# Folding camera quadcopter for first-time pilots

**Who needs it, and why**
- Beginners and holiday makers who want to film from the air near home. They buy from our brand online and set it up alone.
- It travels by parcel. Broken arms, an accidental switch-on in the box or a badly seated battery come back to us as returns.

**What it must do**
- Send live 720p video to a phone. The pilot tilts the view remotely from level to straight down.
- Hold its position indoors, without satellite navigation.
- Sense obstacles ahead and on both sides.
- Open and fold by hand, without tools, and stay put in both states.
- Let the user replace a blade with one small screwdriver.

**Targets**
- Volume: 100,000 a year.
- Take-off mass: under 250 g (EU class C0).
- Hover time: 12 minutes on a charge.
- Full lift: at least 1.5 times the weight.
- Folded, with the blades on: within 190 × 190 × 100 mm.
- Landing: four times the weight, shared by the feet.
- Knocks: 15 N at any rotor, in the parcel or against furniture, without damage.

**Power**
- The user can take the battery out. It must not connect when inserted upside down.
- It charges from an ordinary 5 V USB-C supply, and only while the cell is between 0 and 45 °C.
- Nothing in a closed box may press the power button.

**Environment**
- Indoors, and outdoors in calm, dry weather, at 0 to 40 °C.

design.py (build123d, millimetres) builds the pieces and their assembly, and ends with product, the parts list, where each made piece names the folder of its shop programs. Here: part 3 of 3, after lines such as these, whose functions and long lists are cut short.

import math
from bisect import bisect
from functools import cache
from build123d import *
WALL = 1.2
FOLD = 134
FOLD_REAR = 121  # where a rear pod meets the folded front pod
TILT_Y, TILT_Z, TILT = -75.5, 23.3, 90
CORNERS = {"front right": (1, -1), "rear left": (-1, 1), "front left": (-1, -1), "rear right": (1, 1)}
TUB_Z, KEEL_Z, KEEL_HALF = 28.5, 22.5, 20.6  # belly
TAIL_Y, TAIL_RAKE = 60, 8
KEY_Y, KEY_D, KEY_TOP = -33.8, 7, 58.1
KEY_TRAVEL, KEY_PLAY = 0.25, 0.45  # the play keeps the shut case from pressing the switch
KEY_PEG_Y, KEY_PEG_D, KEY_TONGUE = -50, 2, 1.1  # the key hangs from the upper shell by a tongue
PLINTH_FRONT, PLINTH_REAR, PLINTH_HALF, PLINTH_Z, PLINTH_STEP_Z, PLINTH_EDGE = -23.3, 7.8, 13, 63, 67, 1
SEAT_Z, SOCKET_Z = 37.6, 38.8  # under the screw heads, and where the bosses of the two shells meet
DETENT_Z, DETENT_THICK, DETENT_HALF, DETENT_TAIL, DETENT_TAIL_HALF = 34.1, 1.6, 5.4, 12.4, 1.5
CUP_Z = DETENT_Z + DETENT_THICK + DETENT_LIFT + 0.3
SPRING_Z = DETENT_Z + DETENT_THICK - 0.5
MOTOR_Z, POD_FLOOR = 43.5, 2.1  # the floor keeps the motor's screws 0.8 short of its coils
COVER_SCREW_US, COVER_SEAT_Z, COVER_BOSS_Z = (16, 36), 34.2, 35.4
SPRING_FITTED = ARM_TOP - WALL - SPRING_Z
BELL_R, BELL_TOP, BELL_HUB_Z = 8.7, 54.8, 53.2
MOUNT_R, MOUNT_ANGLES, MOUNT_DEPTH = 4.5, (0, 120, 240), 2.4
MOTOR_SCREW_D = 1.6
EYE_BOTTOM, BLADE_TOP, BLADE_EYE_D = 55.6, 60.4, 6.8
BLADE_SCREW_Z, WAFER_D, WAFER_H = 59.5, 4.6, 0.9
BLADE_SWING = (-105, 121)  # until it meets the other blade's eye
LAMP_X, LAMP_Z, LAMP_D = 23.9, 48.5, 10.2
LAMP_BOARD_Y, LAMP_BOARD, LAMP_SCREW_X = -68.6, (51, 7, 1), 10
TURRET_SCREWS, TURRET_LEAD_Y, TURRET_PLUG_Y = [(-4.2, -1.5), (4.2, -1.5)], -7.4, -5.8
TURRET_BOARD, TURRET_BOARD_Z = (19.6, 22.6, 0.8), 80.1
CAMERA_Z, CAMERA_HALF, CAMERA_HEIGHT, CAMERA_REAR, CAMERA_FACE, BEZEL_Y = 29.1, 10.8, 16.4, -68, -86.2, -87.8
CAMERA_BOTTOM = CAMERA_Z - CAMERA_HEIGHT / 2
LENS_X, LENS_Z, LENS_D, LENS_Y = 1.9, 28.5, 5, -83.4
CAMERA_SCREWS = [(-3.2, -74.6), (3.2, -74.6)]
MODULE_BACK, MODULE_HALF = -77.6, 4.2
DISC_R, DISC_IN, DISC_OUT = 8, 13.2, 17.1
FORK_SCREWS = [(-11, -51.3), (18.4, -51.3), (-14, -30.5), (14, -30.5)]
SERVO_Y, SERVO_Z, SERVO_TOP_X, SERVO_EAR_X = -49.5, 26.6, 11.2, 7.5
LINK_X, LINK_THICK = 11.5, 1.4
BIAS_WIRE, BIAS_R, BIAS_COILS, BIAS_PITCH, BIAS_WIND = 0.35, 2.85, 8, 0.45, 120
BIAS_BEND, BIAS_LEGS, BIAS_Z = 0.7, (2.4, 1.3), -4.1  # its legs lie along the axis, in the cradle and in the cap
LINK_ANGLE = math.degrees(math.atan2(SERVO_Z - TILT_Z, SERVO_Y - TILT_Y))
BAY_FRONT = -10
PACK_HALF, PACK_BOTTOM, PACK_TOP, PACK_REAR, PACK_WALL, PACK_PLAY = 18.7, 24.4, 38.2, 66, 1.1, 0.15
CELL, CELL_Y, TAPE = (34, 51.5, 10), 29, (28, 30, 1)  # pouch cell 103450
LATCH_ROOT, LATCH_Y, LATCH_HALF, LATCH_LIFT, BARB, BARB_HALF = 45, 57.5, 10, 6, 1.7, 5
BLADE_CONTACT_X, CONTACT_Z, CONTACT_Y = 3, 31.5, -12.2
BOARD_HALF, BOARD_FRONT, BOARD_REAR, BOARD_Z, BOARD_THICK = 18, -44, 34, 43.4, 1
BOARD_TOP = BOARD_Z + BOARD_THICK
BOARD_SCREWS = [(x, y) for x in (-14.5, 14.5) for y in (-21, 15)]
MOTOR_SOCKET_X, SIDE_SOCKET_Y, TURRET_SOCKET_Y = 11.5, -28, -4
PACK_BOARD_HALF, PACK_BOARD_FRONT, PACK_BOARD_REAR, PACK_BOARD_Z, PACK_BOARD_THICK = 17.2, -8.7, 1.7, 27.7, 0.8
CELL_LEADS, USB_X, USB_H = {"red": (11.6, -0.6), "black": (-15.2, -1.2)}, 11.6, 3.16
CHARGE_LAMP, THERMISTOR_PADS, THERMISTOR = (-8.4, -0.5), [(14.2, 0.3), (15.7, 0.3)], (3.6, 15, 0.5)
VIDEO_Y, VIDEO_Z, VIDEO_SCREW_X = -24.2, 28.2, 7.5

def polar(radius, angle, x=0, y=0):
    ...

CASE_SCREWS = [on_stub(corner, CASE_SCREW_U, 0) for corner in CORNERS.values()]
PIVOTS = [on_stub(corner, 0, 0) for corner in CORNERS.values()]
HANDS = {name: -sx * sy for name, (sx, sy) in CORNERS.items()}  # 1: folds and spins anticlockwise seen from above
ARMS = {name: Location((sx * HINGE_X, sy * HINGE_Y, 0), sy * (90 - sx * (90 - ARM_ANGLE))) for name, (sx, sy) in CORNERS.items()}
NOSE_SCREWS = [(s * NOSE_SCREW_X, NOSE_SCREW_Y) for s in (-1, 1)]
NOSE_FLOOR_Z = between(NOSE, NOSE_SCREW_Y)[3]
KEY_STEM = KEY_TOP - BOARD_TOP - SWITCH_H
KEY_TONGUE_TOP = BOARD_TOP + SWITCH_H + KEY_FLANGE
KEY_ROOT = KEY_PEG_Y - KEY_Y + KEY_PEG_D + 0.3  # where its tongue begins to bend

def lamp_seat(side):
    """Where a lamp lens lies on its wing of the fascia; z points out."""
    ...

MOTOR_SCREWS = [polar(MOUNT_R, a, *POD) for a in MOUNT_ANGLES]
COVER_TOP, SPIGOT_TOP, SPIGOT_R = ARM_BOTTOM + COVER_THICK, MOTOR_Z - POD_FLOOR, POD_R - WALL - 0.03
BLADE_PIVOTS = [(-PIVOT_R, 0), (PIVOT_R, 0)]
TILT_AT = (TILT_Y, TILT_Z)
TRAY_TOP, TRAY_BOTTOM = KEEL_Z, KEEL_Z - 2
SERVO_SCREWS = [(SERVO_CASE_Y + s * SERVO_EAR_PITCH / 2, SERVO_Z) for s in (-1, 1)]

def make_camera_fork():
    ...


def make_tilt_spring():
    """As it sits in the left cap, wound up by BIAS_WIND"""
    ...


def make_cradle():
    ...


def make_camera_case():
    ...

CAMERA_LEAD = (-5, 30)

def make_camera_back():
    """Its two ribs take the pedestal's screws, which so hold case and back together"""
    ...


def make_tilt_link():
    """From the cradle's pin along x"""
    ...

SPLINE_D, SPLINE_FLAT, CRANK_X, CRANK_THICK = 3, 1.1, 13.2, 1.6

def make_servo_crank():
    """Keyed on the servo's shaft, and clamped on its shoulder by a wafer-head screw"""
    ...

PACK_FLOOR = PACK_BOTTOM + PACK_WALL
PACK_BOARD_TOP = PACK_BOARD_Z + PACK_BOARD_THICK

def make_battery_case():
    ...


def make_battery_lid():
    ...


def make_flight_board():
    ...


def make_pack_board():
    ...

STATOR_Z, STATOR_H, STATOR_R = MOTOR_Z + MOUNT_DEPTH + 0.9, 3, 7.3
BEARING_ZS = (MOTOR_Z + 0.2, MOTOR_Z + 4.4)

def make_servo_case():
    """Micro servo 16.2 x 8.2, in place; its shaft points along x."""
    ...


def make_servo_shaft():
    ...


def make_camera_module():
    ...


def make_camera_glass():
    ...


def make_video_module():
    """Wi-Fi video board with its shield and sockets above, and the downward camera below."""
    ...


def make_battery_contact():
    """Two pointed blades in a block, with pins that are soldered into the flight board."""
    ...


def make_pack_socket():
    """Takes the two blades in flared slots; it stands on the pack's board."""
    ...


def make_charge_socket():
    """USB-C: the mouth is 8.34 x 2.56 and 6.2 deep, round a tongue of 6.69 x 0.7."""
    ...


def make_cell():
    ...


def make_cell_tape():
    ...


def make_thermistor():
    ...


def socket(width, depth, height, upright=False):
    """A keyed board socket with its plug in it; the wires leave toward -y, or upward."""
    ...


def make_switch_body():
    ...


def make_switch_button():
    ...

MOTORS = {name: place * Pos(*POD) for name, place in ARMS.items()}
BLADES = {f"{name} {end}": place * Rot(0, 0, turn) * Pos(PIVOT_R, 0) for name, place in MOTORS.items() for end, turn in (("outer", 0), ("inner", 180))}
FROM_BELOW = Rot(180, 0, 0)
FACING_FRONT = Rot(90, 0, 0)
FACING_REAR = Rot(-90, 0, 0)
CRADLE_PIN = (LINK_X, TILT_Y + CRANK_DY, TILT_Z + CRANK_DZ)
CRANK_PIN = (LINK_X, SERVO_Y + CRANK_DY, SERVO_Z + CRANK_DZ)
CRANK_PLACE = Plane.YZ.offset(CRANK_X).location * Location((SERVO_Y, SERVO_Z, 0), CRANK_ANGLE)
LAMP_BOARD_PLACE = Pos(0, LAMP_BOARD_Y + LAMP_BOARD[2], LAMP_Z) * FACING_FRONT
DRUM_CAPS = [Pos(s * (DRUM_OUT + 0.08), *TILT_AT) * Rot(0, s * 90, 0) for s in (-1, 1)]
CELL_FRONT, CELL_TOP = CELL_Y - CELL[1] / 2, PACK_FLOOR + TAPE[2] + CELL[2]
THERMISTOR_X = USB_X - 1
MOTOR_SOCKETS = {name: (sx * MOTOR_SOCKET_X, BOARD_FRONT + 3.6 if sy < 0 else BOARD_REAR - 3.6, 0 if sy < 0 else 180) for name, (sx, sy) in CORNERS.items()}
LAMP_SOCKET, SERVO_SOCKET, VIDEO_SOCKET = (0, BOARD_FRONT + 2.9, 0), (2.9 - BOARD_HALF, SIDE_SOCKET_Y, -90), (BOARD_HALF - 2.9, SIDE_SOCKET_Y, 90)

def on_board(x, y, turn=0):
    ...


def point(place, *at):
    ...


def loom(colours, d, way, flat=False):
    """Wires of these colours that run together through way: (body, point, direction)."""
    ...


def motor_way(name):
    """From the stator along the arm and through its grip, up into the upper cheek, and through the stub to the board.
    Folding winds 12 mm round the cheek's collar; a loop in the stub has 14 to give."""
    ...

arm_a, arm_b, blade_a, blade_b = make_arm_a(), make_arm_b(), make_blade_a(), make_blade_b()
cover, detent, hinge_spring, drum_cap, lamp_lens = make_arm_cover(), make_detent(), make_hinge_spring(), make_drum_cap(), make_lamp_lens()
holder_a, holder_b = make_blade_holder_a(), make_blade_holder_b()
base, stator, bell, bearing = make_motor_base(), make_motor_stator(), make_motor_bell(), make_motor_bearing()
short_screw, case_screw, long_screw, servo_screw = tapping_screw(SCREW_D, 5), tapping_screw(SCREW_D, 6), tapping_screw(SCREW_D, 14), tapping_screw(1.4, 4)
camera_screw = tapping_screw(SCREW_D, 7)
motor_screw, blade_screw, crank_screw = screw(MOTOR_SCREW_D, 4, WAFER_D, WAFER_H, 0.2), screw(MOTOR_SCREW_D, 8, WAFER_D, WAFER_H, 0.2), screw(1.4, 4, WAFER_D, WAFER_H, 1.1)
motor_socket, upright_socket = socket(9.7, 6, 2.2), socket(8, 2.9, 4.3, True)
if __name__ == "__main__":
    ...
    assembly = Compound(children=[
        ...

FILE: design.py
        *[place * Pos(0, 0, SPRING_Z) * hinge_spring for place in ARMS.values()],  # Hinge spring
        *[place * base for place in MOTORS.values()],  # Motor base
        *[place * stator for place in MOTORS.values()],  # Motor stator
        *[place * bell for place in MOTORS.values()],  # Motor bell
        *[place * Pos(0, 0, z) * bearing for place in MOTORS.values() for z in BEARING_ZS],  # Motor bearing
        *[place * holder_a for name, place in MOTORS.items() if HANDS[name] > 0],  # Blade holder A
        *[place * holder_b for name, place in MOTORS.items() if HANDS[name] < 0],  # Blade holder B
        *[place * blade_a for place in list(BLADES.values())[:4]],  # Blade A
        *[place * blade_b for place in list(BLADES.values())[4:]],  # Blade B
        *[place * Pos(0, 0, BLADE_SCREW_Z) * blade_screw for place in BLADES.values()],  # Blade screw
        *[place * Pos(*at, MOTOR_Z - POD_FLOOR) * FROM_BELOW * motor_screw for place in ARMS.values() for at in MOTOR_SCREWS],  # Motor screw
        *[place * Pos(u, 0, COVER_SEAT_Z) * FROM_BELOW * short_screw for place in ARMS.values() for u in COVER_SCREW_US],  # Cover screw
        Location() * make_camera_fork(),  # Camera fork-1
        *[place * drum_cap for place in DRUM_CAPS],  # Drum cap
        DRUM_CAPS[0] * make_tilt_spring(),  # Tilt spring-1
        Location() * make_cradle(),  # Cradle-1
        Location() * make_camera_case(),  # Camera case-1
        Location() * make_camera_back(),  # Camera back-1
        Location() * make_camera_module(),  # Camera module-1
        Pos(LENS_X, LENS_Y, LENS_Z) * FACING_FRONT * make_camera_glass(),  # Camera glass-1
        *[Pos(*at, CAMERA_BOTTOM - 1.4) * FROM_BELOW * camera_screw for at in CAMERA_SCREWS],  # Camera screw
        Location() * make_servo_case(),  # Servo case-1
        CRANK_PLACE * make_servo_shaft(),  # Servo shaft-1
        CRANK_PLACE * make_servo_crank(),  # Servo crank-1
        Plane.YZ.offset(LINK_X).location * Location((*CRADLE_PIN[1:], 0), LINK_ANGLE) * make_tilt_link(),  # Tilt link-1
        *[Pos(SERVO_EAR_X + 0.9, *at) * Rot(0, 90, 0) * servo_screw for at in SERVO_SCREWS],  # Servo screw
        CRANK_PLACE * Pos(0, 0, CRANK_THICK) * crank_screw,  # Crank screw-1
        *[Pos(*at, TRAY_BOTTOM) * FROM_BELOW * case_screw for at in FORK_SCREWS],  # Fork screw
        Pos(0, VIDEO_Y, VIDEO_Z) * make_video_module(),  # Video module-1
        *[Pos(s * VIDEO_SCREW_X, VIDEO_Y, VIDEO_Z + 1) * short_screw for s in (-1, 1)],  # Video screw
        Pos(0, 0, BOARD_Z) * make_flight_board(),  # Flight board-1
        Location() * make_battery_contact(),  # Battery contact-1
        on_board(0, KEY_Y) * make_switch_body(),  # Switch body-1
        on_board(0, KEY_Y) * make_switch_button(),  # Switch button-1
        *[on_board(*at) * motor_socket for at in MOTOR_SOCKETS.values()],  # Motor plug
        on_board(*LAMP_SOCKET) * socket(4, 4.3, 2.9),  # Lamp plug-1
        on_board(*SERVO_SOCKET) * socket(5, 4.3, 2.9),  # Servo plug-1
        on_board(*VIDEO_SOCKET) * socket(6, 4.3, 2.9),  # Video plug-1
        on_board(0, TURRET_SOCKET_Y) * upright_socket,  # Turret plug-1
        Pos(0, TURRET_PLUG_Y, TURRET_BOARD_Z) * Rot(0, 180, 0) * upright_socket,  # Turret plug-2
        LAMP_BOARD_PLACE * Rot(0, 180, 0) * socket(4, 2.9, 4.3, True),  # Lamp board plug-1
        *[Pos(*at, BOARD_TOP) * short_screw for at in BOARD_SCREWS],  # Board screw
        *[Pos(s * LAMP_SCREW_X, LAMP_BOARD_Y + LAMP_BOARD[2], LAMP_Z) * FACING_REAR * short_screw for s in (-1, 1)],  # Lamp screw
        *[Pos(*at, NOSE_FLOOR_Z) * FROM_BELOW * case_screw for at in NOSE_SCREWS],  # Nose screw
        *[Pos(*at, PLINTH_Z - WALL) * FROM_BELOW * long_screw for at in TURRET_SCREWS],  # Turret screw
        *[Pos(*at, SEAT_Z) * FROM_BELOW * case_screw for at in PIVOTS],  # Hinge screw
        *[Pos(*at, SEAT_Z) * FROM_BELOW * case_screw for at in CASE_SCREWS],  # Case screw
        Location() * make_battery_case(),  # Battery case-1
        Location() * make_battery_lid(),  # Battery lid-1
        Pos(0, CELL_Y, PACK_FLOOR) * make_cell_tape(),  # Cell tape-1
        Pos(0, CELL_Y, PACK_FLOOR + TAPE[2]) * make_cell(),  # Cell-1
        Pos(THERMISTOR_X, CELL_FRONT + THERMISTOR[1] / 2, CELL_TOP) * make_thermistor(),  # Thermistor-1
        Pos(0, 0, PACK_BOARD_Z) * make_pack_board(),  # Pack board-1
        Location() * make_pack_socket(),  # Pack socket-1
        Pos(USB_X, BAY_FRONT + 0.1, PACK_BOARD_TOP + USB_H / 2) * make_charge_socket(),  # Charge socket-1
    ])

    def copies(name, first, last=None):
        return [f"{name}-{k}" for k in range(first, (last or first) + 1)]

    def put(names, way=None, travel=30):
        return {"put": names.split(", ") if isinstance(names, str) else names, **({"from": way, "travel": travel} if way else {})}

    def moulded(name, material="ABS", finish="#505153 plastic"):
        return {name: {"folder": name.lower().replace(" ", "_"), "material": material, "finish": finish}}

    def tapped(places, low, high):
        return [{"male": False, "d": MOTOR_SCREW_D, "pitch": 0.35, "from": [*at, low], "to": [*at, high]} for at in places]

    def wafer(name, grams, d, pitch, length):
        return {"bought": name, "material": "steel", "finish": "zinc steel", "grams": grams, "threads": [{"male": True, "d": d, "pitch": pitch, "from": [0, 0, 0], "to": [0, 0, -length]}]}

    def plug(name, grams):
        return {"bought": name, "material": "PA6", "finish": "white plastic", "grams": grams}

    def pose(spin, furled=0, folded=0):
        """Rotors turned by spin; blades swung by furled, to lie along their arm at 90; arms open at 0 and folded at 1."""
        angles = {}
        for name in CORNERS:
            fold, splay = (FOLD, 22) if "front" in name else (FOLD_REAR - 1, 0)
            angles |= {name + " fold": folded * fold, name + " rotor": spin + furled + folded * splay, name + " outer blade": furled, name + " inner blade": -furled}
        return angles

    ABOVE, BELOW, AHEAD, BEHIND, RIGHT, LEFT = [0, 0, 1], [0, 0, -1], [0, -1, 0], [0, 1, 0], [1, 0, 0], [-1, 0, 0]
    MOTOR = "brushless outrunner motor 1503, 3400 KV, 0.18 ohm, 3.7 V, 3.6 A, with lead and plug"
    SERVO = "micro servo 2 g, 3.7 V, coreless motor, gears 250:1, 0.02 N m"
    CAMERA_UNIT = "camera module 720p, 8.4 x 8.4, with lens and lead"
    SWITCH = "tactile switch 6 x 6 x 5, surface mount, 1.6 N"
    SOCKETS = copies("Motor plug", 1, 4) + ["Lamp plug-1", "Servo plug-1", "Video plug-1", "Turret plug-1"]
    bodies, joints, stops, followers, springs, drives, arm_groups, cables = {"frame": ["Lower shell-1"]}, [], [], [], [], [], [], []

    for k, (name, hand) in enumerate(HANDS.items(), 1):
        limb, holder = (f"Arm A-{k}", f"Blade holder A-{k}") if hand > 0 else (f"Arm B-{k - 2}", f"Blade holder B-{k - 2}")
        motor = [f"Motor base-{k}", f"Motor stator-{k}", *copies("Motor bearing", 2 * k - 1, 2 * k)]
        motor_screws, cover_screws = copies("Motor screw", 3 * k - 2, 3 * k), copies("Cover screw", 2 * k - 1, 2 * k)
        facing = name.replace("front", "rear") if "front" in name else name.replace("rear", "front")
        bodies[name + " arm"] = [limb, f"Arm cover-{k}", *motor, *motor_screws, *cover_screws]
        bodies[name + " rotor"] = [f"Motor bell-{k}", holder, *copies("Blade screw", 2 * k - 1, 2 * k)]
        bodies[name + " arm"] += [f"Hinge spring-{k}"]
        bodies[name + " detent"] = [f"Detent-{k}"]
        # the rear arms reach their stop only while the front arms are open; the facing rotor is turned aside by hand
        joints += [{"name": name + " fold", "type": "hinge", "on": "frame", "moves": name + " arm", "at": point(ARMS[name], 0, 0, SEAT_Z), "axis": [0, 0, hand], "range": [0, FOLD],
                    "holds_by": [f"Detent-{k}", "Lower shell-1"], "after": {facing + " rotor": 48}},
                   {"name": name + " detent", "type": "slide", "on": name + " arm", "moves": name + " detent", "at": point(ARMS[name], 0, 0, DETENT_Z + 0.5), "axis": ABOVE,
                    "range": [COVER_TOP - DETENT_Z, CUP_Z - DETENT_Z - DETENT_THICK]},
                   {"name": name + " rotor", "type": "hinge", "on": name + " arm", "moves": name + " rotor", "at": point(MOTORS[name], 0, 0, STATOR_Z), "axis": [0, 0, hand]}]
        pair = copies("Blade A", 2 * k - 1, 2 * k) if hand > 0 else copies("Blade B", 2 * k - 5, 2 * k - 4)
        for end, copy in zip(("outer", "inner"), pair):
            bodies[f"{name} {end} blade"] = [copy]
            joints += [{"name": f"{name} {end} blade", "type": "hinge", "on": name + " rotor", "moves": f"{name} {end} blade", "at": point(BLADES[f"{name} {end}"], 0, 0, EYE_BOTTOM + 1.5),
                        "axis": [0, 0, hand], "range": list(BLADE_SWING)}]
            stops += [{"joint": f"{name} {end} blade", "at": at, "between": pair} for at in BLADE_SWING]
        stops += [{"joint": name + " fold", "at": at, "between": [limb, "Lower shell-1"]} for at in (0, FOLD)]
        followers += [{"joint": name + " detent", "between": [f"Detent-{k}", "Lower shell-1"], "toward": -1}]
        springs += [{"copy": f"Hinge spring-{k}", "from": [name + " detent", point(ARMS[name], 0, 0, SPRING_Z)], "to": [name + " arm", point(ARMS[name], 0, 0, SPRING_Z + SPRING_FITTED)]}]
        drives += [{"joint": name + " rotor", "by": [f"Motor stator-{k}", f"Motor bell-{k}"], "rated": 0.007, "peak": 0.01, "speed": 44000, "brake": False}]
        arm_groups += [{"group": name + " arm", "steps": [put(limb), put(motor + [f"Motor bell-{k}"], ABOVE), put(motor_screws, BELOW),
                                                          put(f"Hinge spring-{k}", BELOW), put(f"Detent-{k}", BELOW), put(f"Arm cover-{k}", BELOW), put(cover_screws, BELOW, 45)]}]
        cables += loom(("red", "black", "white"), 0.8, motor_way(name))

    SIGNAL_Z = BOARD_TOP + 1.5
    product = {
        "name": "Folding camera quadcopter",
        "yearly": 100000,
        "pieces": {
            **moulded("Lower shell"), **moulded("Upper shell"), **moulded("Power key"), **moulded("Nose cap"),
            **moulded("Fascia", "PC", "#55554f plastic"), **moulded("Nose insert", "PC", "#55554f plastic"), **moulded("Lamp lens", "PC", "smoked clear"), **moulded("Sensor lens", "PC", "clear"),
            **moulded("Turret neck"), **moulded("Turret head"), **moulded("Turret window", "PC", "#262628 plastic"),  # a black grade that passes infrared
            **moulded("Emitter hood", finish="#262628 plastic"), **moulded("Echo prism", "PC", "#262628 plastic"),  # the hood is opaque, the prism of the window's grade
            **moulded("Arm A"), **moulded("Arm B"), **moulded("Arm cover"), **moulded("Detent", "acetal (POM)", "white plastic"),
            **{name: {"folder": name.lower().replace(" ", "_"), "material": "spring steel", "finish": "steel"} for name in ("Hinge spring", "Tilt spring")},
            **moulded("Blade holder A", "PA6-GF30", "#262628 plastic"), **moulded("Blade holder B", "PA6-GF30", "#262628 plastic"), **moulded("Blade A", "PA6"), **moulded("Blade B", "PA6"),
            **moulded("Camera fork"), **moulded("Drum cap"), **moulded("Cradle"), **moulded("Camera case"), **moulded("Camera back"),
            **moulded("Servo crank", "acetal (POM)", "white plastic"), **moulded("Tilt link", "acetal (POM)", "black plastic"),
            **moulded("Battery case"), **moulded("Battery lid"),
            **{name: {"folder": name.lower().replace(" ", "_"), "material": "FR4", "finish": "#1d4f9c plastic"} for name in ("Flight board", "Lamp board", "Turret board", "Pack board")},
            "Motor base": {"bought": MOTOR, "material": "aluminium 6061-T6", "finish": "black anodised", "grams": 0.8, "threads": tapped([polar(MOUNT_R, a) for a in MOUNT_ANGLES], MOTOR_Z, MOTOR_Z + MOUNT_DEPTH)},
            "Motor stator": {"bought": MOTOR, "material": "copper on silicon steel", "finish": "copper", "grams": 3},
            "Motor bell": {"bought": MOTOR, "material": "aluminium and steel", "finish": "chrome", "grams": 3.2, "threads": tapped(BLADE_PIVOTS, BELL_HUB_Z, BELL_HUB_Z - 2.4)},
            "Motor bearing": {"bought": MOTOR, "material": "bearing steel 100Cr6", "finish": "steel", "grams": 0.2},
            "Servo case": {"bought": SERVO, "material": "ABS", "finish": "black plastic", "grams": 2.1},
            "Servo shaft": {"bought": SERVO, "material": "acetal (POM)", "finish": "white plastic", "grams": 0.1},
            "Camera module": {"bought": CAMERA_UNIT, "material": "PC", "finish": "black plastic", "grams": 0.8},
            "Camera glass": {"bought": CAMERA_UNIT, "material": "glass", "finish": "#7f9fd0 plastic", "grams": 0.03},  # clear, with a blue coating
            "Video module": {"bought": "Wi-Fi video module 2.4 GHz with optical-flow camera, 3.7 V 1.3 W", "material": "FR4", "finish": "green plastic", "grams": 3},
            "Cell": {"bought": "lithium polymer pouch cell 103450, 3.7 V, 1800 mAh, 15 C", "material": "foil pouch, lithium polymer", "finish": "silver foil", "grams": 34},
            "Cell tape": {"bought": "double-sided foam tape 28 x 30 x 1", "material": "foam", "finish": "white foam", "grams": 0.1},
            "Thermistor": {"bought": "film thermistor, NTC 10k 1%, B 3435 1%, with leads", "material": "PET", "finish": "amber plastic", "grams": 0.05},
            "Pack socket": {"bought": "blade battery socket, 2 poles, 20 A", "material": "PA6", "finish": "black plastic", "grams": 0.9},
            "Charge socket": {"bought": "USB-C socket, 6 pins, 3 A", "material": "stainless steel 304", "finish": "steel", "grams": 0.5},
            "Battery contact": {"bought": "blade battery connector, 2 poles, 20 A", "material": "brass C260", "finish": "black plastic", "grams": 1.3},
            "Switch body": {"bought": SWITCH, "material": "PA6", "finish": "black plastic", "grams": 0.25},
            "Switch button": {"bought": SWITCH, "material": "acetal (POM)", "finish": "grey plastic", "grams": 0.03},
            "Motor plug": plug("Pico-Lock 1.5 connector, 3 poles, 3 A rms, socket and plug", 0.2),
            "Lamp plug": plug("JST SH connector, 2 poles, side entry, socket and plug", 0.06),
            "Servo plug": plug("JST SH connector, 3 poles, side entry, socket and plug", 0.08),
            "Video plug": plug("JST SH connector, 4 poles, side entry, socket and plug", 0.1),
            "Turret plug": plug("JST SH connector, 6 poles, top entry, socket and plug", 0.14),
            "Lamp board plug": plug("JST SH connector, 2 poles, top entry, socket and plug", 0.06),
            "Blade screw": wafer("wafer-head screw M1.6 x 8, cross recess, zinc plated, with locking patch", 0.22, MOTOR_SCREW_D, 0.35, 8),
            "Motor screw": wafer("wafer-head screw M1.6 x 4, cross recess, zinc plated, with locking patch", 0.15, MOTOR_SCREW_D, 0.35, 4),  # 0.05 N m, which is 11 MPa under its head
            "Crank screw": wafer("wafer-head tapping screw 1.4 x 4, cross recess, zinc plated", 0.13, 1.4, -0.45, 4),
            **{name + " screw": {"bought": "TAPPING 1.7x5"} for name in ("Cover", "Video", "Board", "Lamp")},
            **{name + " screw": {"bought": "TAPPING 1.7x6"} for name in ("Fork", "Nose", "Hinge", "Case")},
            "Camera screw": {"bought": "TAPPING 1.7x7"}, "Turret screw": {"bought": "TAPPING 1.7x14"}, "Servo screw": {"bought": "TAPPING 1.4x4"},
        },
        "bodies": {
            **bodies,
            "camera": ["Cradle-1", "Camera case-1", "Camera back-1", "Camera module-1", "Camera glass-1", *copies("Camera screw", 1, 2)],
            "crank": ["Servo shaft-1", "Servo crank-1", "Crank screw-1"],
            "link": ["Tilt link-1"],
            "switch button": ["Switch button-1"],
            "battery": ["Battery case-1", "Battery lid-1", "Cell tape-1", "Cell-1", "Thermistor-1", "Pack board-1", "Pack socket-1", "Charge socket-1"],
        },
        "joins": [
            ["Fascia-1", "Nose cap-1", "glue"], ["Lamp lens-1", "Fascia-1", "glue"], ["Lamp lens-2", "Fascia-1", "glue"], ["Nose insert-1", "Fascia-1", "glue"],
            ["Sensor lens-1", "Emitter hood-1", "glue"], *[[name, "Turret head-1", "glue"] for name in ("Turret window-1", "Emitter hood-1", "Echo prism-1", "Turret board-1")],
            ["Power key-1", "Upper shell-1", "glue"],
            *[[name, f"Motor bell-{k}", "glue"] for k, name in enumerate(copies("Blade holder A", 1, 2) + copies("Blade holder B", 1, 2), 1)],
            ["Drum cap-1", "Camera fork-1", "glue"], ["Drum cap-2", "Camera fork-1", "glue"], ["Camera glass-1", "Camera module-1", "glue"], ["Camera module-1", "Camera case-1", "glue"],
            ["Battery lid-1", "Battery case-1", "weld"],  # by ultrasound; the ridge that melts is not drawn
            ["Cell tape-1", "Battery case-1", "glue"], ["Cell-1", "Cell tape-1", "glue"], ["Thermistor-1", "Cell-1", "glue"], ["Pack board-1", "Battery case-1", "glue"],
            *[[name, "Flight board-1", "solder"] for name in SOCKETS + ["Battery contact-1", "Switch body-1"]],
            ["Turret plug-2", "Turret board-1", "solder"], ["Lamp board plug-1", "Lamp board-1", "solder"],
            ["Pack socket-1", "Pack board-1", "solder"], ["Charge socket-1", "Pack board-1", "solder"],
        ],
        "joints": joints + [
            {"name": "camera servo", "type": "hinge", "on": "frame", "moves": "crank", "at": [CRANK_X, SERVO_Y, SERVO_Z], "axis": RIGHT, "range": [0, TILT]},
            {"name": "link", "type": "hinge", "on": "crank", "moves": "link", "at": [CRANK_X + 1, *CRANK_PIN[1:]], "axis": RIGHT},
            {"name": "camera tilt", "type": "hinge", "on": "frame", "moves": "camera", "at": [0, *TILT_AT], "axis": RIGHT},
            {"name": "switch", "type": "slide", "on": "frame", "moves": "switch button", "at": [0, KEY_Y, BOARD_TOP + 3], "axis": BELOW, "range": [0, KEY_TRAVEL]},
            {"name": "battery", "type": "slide", "on": "frame", "moves": "battery", "at": [0, CELL_Y, CONTACT_Z], "axis": BEHIND, "range": [0, TAIL_Y - BAY_FRONT + 2], "comes_out": True,
             "after": {"battery latch": LATCH_LIFT}},
        ],
        "loops": [{"between": ["link", "camera"], "at": [DISC_IN + 1, *CRADLE_PIN[1:]], "axis": RIGHT}],
        "followers": followers + [{"joint": "switch", "between": ["Switch button-1", "power key"], "toward": -1}],
        "springs": springs + [{"copy": "Tilt spring-1", "from": ["camera", point(DRUM_CAPS[0], -BIAS_R, BIAS_BEND, BIAS_Z - BIAS_BEND - BIAS_LEGS[0])],
                               "to": ["frame", point(DRUM_CAPS[0], -BIAS_R, -BIAS_BEND, BIAS_Z + BIAS_COILS * BIAS_PITCH + BIAS_BEND + BIAS_LEGS[1])]}],
        "limbs": [{"name": "battery latch", "of": "Battery case-1", "box": [[-LATCH_HALF - 0.4, LATCH_ROOT, KEEL_Z - 2], [LATCH_HALF + 0.4, PACK_REAR - 2.2, PACK_FLOOR + 0.2]],
                   "at": [0, LATCH_ROOT, PACK_BOTTOM + PACK_WALL / 2], "axis": RIGHT, "range": [0, LATCH_LIFT]},
                  {"name": "power key", "of": "Power key-1", "box": [[-KEY_D, KEY_ROOT, -1], [KEY_D, KEY_D, KEY_STEM + 1]],
                   "at": [0, KEY_Y + KEY_ROOT, KEY_TONGUE_TOP - KEY_TONGUE / 2], "axis": LEFT, "range": [0, math.degrees(KEY_TRAVEL / (1.4 - KEY_ROOT))]}],
        "stops": stops + [{"joint": "battery", "at": 0, "between": ["Battery case-1", "Lower shell-1"]}],
        "drives": drives + [{"joint": "camera servo", "by": ["Servo case-1", "Servo shaft-1"], "rated": 0.01, "peak": 0.02, "speed": 60, "brake": False}],
        "tools": [{"on": "Camera glass-1", "at": [LENS_X, LENS_Y, LENS_Z], "payload_kg": 0}],
        "balances": True,
        # Supply: the cell gives 3.7 V, 7 A in hover and 15 A flat out, through the pack board's 20 A fuse and protection (27 A at the least) and the blade contact to the flight board.
        #   The pack board charges it from USB-C, 5 V 0.5 A, between 3 and 42 C (each within 2 C) as the thermistor on the cell reads it (two wires), and shows red or green.
        #   The flight board's main switch, which the key wakes and the processor holds, feeds VBAT; when it is open, nothing draws current.
        #   Two regulators, switched with it, give 3.3 V: 0.1 A for processor, inertial sensor, barometer, receiver and turret; 0.05 A for the motor controllers.
        # Rotor motors: a controller, three half bridges and a shunt each, Motor plug 1 to 4, three wires of 26 AWG through stub, hinge and arm.
        #   By its shunt the controller holds a motor to 3.6 A, which is 2.9 A rms in a wire or contact, and shuts a blocked one off. No brakes or encoders: back EMF.
        # Tilt servo, VBAT 0.2 A: a timer output of the processor, Servo plug, three wires.
        # Video module with the downward camera, VBAT 0.35 A: serial port, Video plug, four wires. The camera's lead ends on this module.
        # Lamps, VBAT 0.04 A: a transistor, Lamp plug, two wires. Turret, 3.3 V 0.05 A: an output for each emitter, pulsed in turn, and one input, Turret plug, six wires.
        # The power key carries only a signal, to the main switch and the processor. The handset's stop button shuts the bridges; the main switch or pulling the pack isolates them.
        "cables": cables
        # the leads of lamps and turret are long enough to be plugged in while the top stands on its side beside the body; the camera's has a loop for its tilt
        + loom(("red", "black"), 0.6, [("frame", (0, LAMP_BOARD_Y + 6.5, LAMP_Z), BEHIND), ("frame", (5, -58.5, 47), (1, 0.1, -0.4)), ("frame", (14, -57.5, 42), BELOW), ("frame", (6, -56, 38), LEFT),
                                       ("frame", (-10, -55, 38), LEFT), ("frame", (-14, -55, 42), ABOVE), ("frame", (-8, -54, 47), RIGHT), ("frame", (0, LAMP_SOCKET[1] - 3.35, SIGNAL_Z), BEHIND)], True)
        + loom(("brown", "red", "orange"), 0.6, [("frame", (SERVO_TOP_X - 16.2, -41, SERVO_Z + 1), LEFT), ("frame", (-16, -38.5, 33), (-0.8, 0.3, 0.6)), ("frame", (-24.5, -32, 41.5), (-0.1, 0.6, 1)),
                                                 ("frame", (SERVO_SOCKET[0] - 3.35, SIDE_SOCKET_Y, SIGNAL_Z), RIGHT)], True)
        + loom(("red", "black", "yellow", "white"), 0.6, [("frame", (10.3, VIDEO_Y - 5.2, VIDEO_Z + 2.6), RIGHT), ("frame", (20, -29.2, 32.4), (0.85, 0.05, 0.5)), ("frame", (26, SIDE_SOCKET_Y, 40), ABOVE),
                                                          ("frame", (VIDEO_SOCKET[0] + 3.35, SIDE_SOCKET_Y, SIGNAL_Z), LEFT)], True)
        + loom(("red", "black", "white", "yellow", "green", "blue"), 0.6,
               [("frame", (0, TURRET_SOCKET_Y, BOARD_TOP + 5.5), ABOVE), ("frame", (0, -1.5, 52.2), (0, 1, -0.1)), ("frame", (0, 8, 49.6), BEHIND), ("frame", (0, 20, 49.4), BEHIND), ("frame", (0, 22.3, 51.7), ABOVE),
                ("frame", (0, 20, 54), AHEAD), ("frame", (0, 6, 54.4), AHEAD), ("frame", (0, -3.5, 56), (0, -1, 0.4)), ("frame", (0, TURRET_LEAD_Y, PLINTH_Z - 0.5), ABOVE),
                ("frame", (0, TURRET_PLUG_Y, TURRET_BOARD_Z - 5.5), ABOVE)], True)
        + [{"d": 1, "finish": "black plastic", "through": [["camera", [-1.3, MODULE_BACK, CAMERA_LEAD[1]], BEHIND], ["camera", [-4, CAMERA_REAR + 1.5, CAMERA_LEAD[1]], BEHIND],
                                                           ["frame", [-3, -57, 33.2], [0.2, 1, 0]], ["frame", [3, -52, 33.2], RIGHT], ["frame", [8.5, -47, 33.2], BEHIND], ["frame", [3, -42, 33.2], LEFT],
                                                           ["frame", [-7, -48, 33.2], LEFT], ["frame", [-12, -43, 33.2], BEHIND],
                                                           ["frame", [-7.8, -35.5, 31.6], [0, 1, -0.2]], ["frame", [-7.8, VIDEO_Y - 7.2, VIDEO_Z + 2.6], BEHIND]]}]
        + [{"d": 1.6, "finish": colour + " rubber", "through": [["battery", [x, y, PACK_BOARD_TOP + 0.8], AHEAD] for y in (CELL_FRONT, pad_y)]}
           for colour, (x, pad_y) in CELL_LEADS.items()]
        + [{"d": 0.4, "finish": "black plastic", "through": [["battery", [THERMISTOR_X + s * 0.7, CELL_FRONT, CELL_TOP + THERMISTOR[2] / 2], AHEAD], ["battery", [THERMISTOR_X + s * 0.7 + 0.3, y, PACK_FLOOR + 9], [0.3, 0, -1]],
                                                             ["battery", [x, y, PACK_BOARD_TOP], BELOW]]} for s, (x, y) in zip((-1, 1), THERMISTOR_PADS)],
        "order": arm_groups + [
            {"group": "camera", "steps": [put("Camera case-1"), put("Camera module-1, Camera glass-1", BEHIND), put("Camera back-1", BEHIND)]},
            {"group": "cradle", "steps": [put("Cradle-1"), {"put": ["Tilt link-1"], "path": [[-3, 0, 0], [0, 0, 25]]}, put("@camera", ABOVE), put(copies("Camera screw", 1, 2), BELOW)]},
            {"group": "camera unit", "steps": [put("Camera fork-1"), put("Servo case-1, Servo shaft-1", ABOVE), put(copies("Servo screw", 1, 2), RIGHT), put("@cradle", ABOVE, 35),
                                               put("Tilt spring-1", LEFT), put("Drum cap-1", LEFT), put("Drum cap-2", RIGHT), put("Servo crank-1", RIGHT), put("Crank screw-1", RIGHT)]},
            {"group": "flight board", "steps": [put("Flight board-1"), put(SOCKETS, ABOVE), put("Switch body-1, Switch button-1", ABOVE), put("Battery contact-1", BELOW)]},
            {"group": "lamp board", "steps": [put("Lamp board-1"), put("Lamp board plug-1", BEHIND)]},
            {"group": "nose", "steps": [put("Nose cap-1"), put("Fascia-1", BEHIND), *[put(f"Lamp lens-{k}", list(lamp_seat(s).z_dir)) for k, s in ((1, -1), (2, 1))],
                                        put("Nose insert-1", AHEAD), put("@lamp board", BEHIND), put(copies("Lamp screw", 1, 2), BEHIND)]},
            {"group": "turret board", "steps": [put("Turret board-1"), put("Turret plug-2", BELOW)]},
            {"group": "head", "steps": [put("Turret head-1"), put("Echo prism-1", BEHIND), put("@turret board", AHEAD), put("Emitter hood-1", AHEAD), put("Sensor lens-1", AHEAD), put("Turret window-1", AHEAD)]},
            {"group": "top", "steps": [put("Upper shell-1"), put("Power key-1", BELOW), put("Turret neck-1", ABOVE), put("@head", ABOVE), put(copies("Turret screw", 1, 2), BELOW, 45), put("@nose", AHEAD), put(copies("Nose screw", 1, 2), BELOW)]},
            {"group": "pack board", "steps": [put("Pack board-1"), put("Pack socket-1, Charge socket-1", ABOVE)]},
            {"group": "pack", "steps": [put("Battery case-1"), put("Cell tape-1", ABOVE), put("Cell-1", ABOVE), put("@pack board", ABOVE), put("Thermistor-1", ABOVE), put("Battery lid-1", ABOVE)]},
            put("Lower shell-1"), put("Video module-1", ABOVE), put(copies("Video screw", 1, 2), ABOVE), put("@camera unit", BELOW), put(copies("Fork screw", 1, 4), BELOW),
            *[put(f"@{name} arm", ABOVE, 50) for name in CORNERS],
            put("@flight board", ABOVE), put(copies("Board screw", 1, 4), ABOVE), put("@top", ABOVE, 40),
            put(copies("Hinge screw", 1, 4), BELOW, 45), put(copies("Case screw", 1, 4), BELOW, 45),
            put(copies("Blade holder A", 1, 2) + copies("Blade holder B", 1, 2), ABOVE), put(copies("Blade A", 1, 4) + copies("Blade B", 1, 4), ABOVE), put(copies("Blade screw", 1, 8), ABOVE),
            {"put": ["@pack"], "from": BEHIND, "travel": 80},
        ],
        "show": [
            {"move": {**pose(720), "camera servo": TILT}, "seconds": 1.3, "steady": True},
            {"move": {**pose(1440), "camera servo": 0}, "seconds": 1.3, "steady": True},
            {"move": pose(1440, 90), "seconds": 0.6},
            {"move": pose(1440, 90, 1), "seconds": 1.1},
            {"move": pose(1440, 90), "seconds": 1.1},
            {"move": pose(1440), "seconds": 0.6},
        ],
        # Each rotor pulls 0.54 N in hover at 5800 rpm and 0.9 N flat out at 7400, and a landing puts four times the weight on the legs.
        "spec": {"grams": 196, "volts": 3.7, "watts": 24, "run_hours": 0.2,
                 "loads": [{"on": "Motor base-1", "newtons": 0.9, "way": ABOVE, "at": point(MOTORS["front right"], 0, 0, MOTOR_Z)},
                           {"on": "Arm cover-2", "newtons": 2, "way": ABOVE, "at": point(MOTORS["rear left"], 6.6, 0, 0)}]},
    }
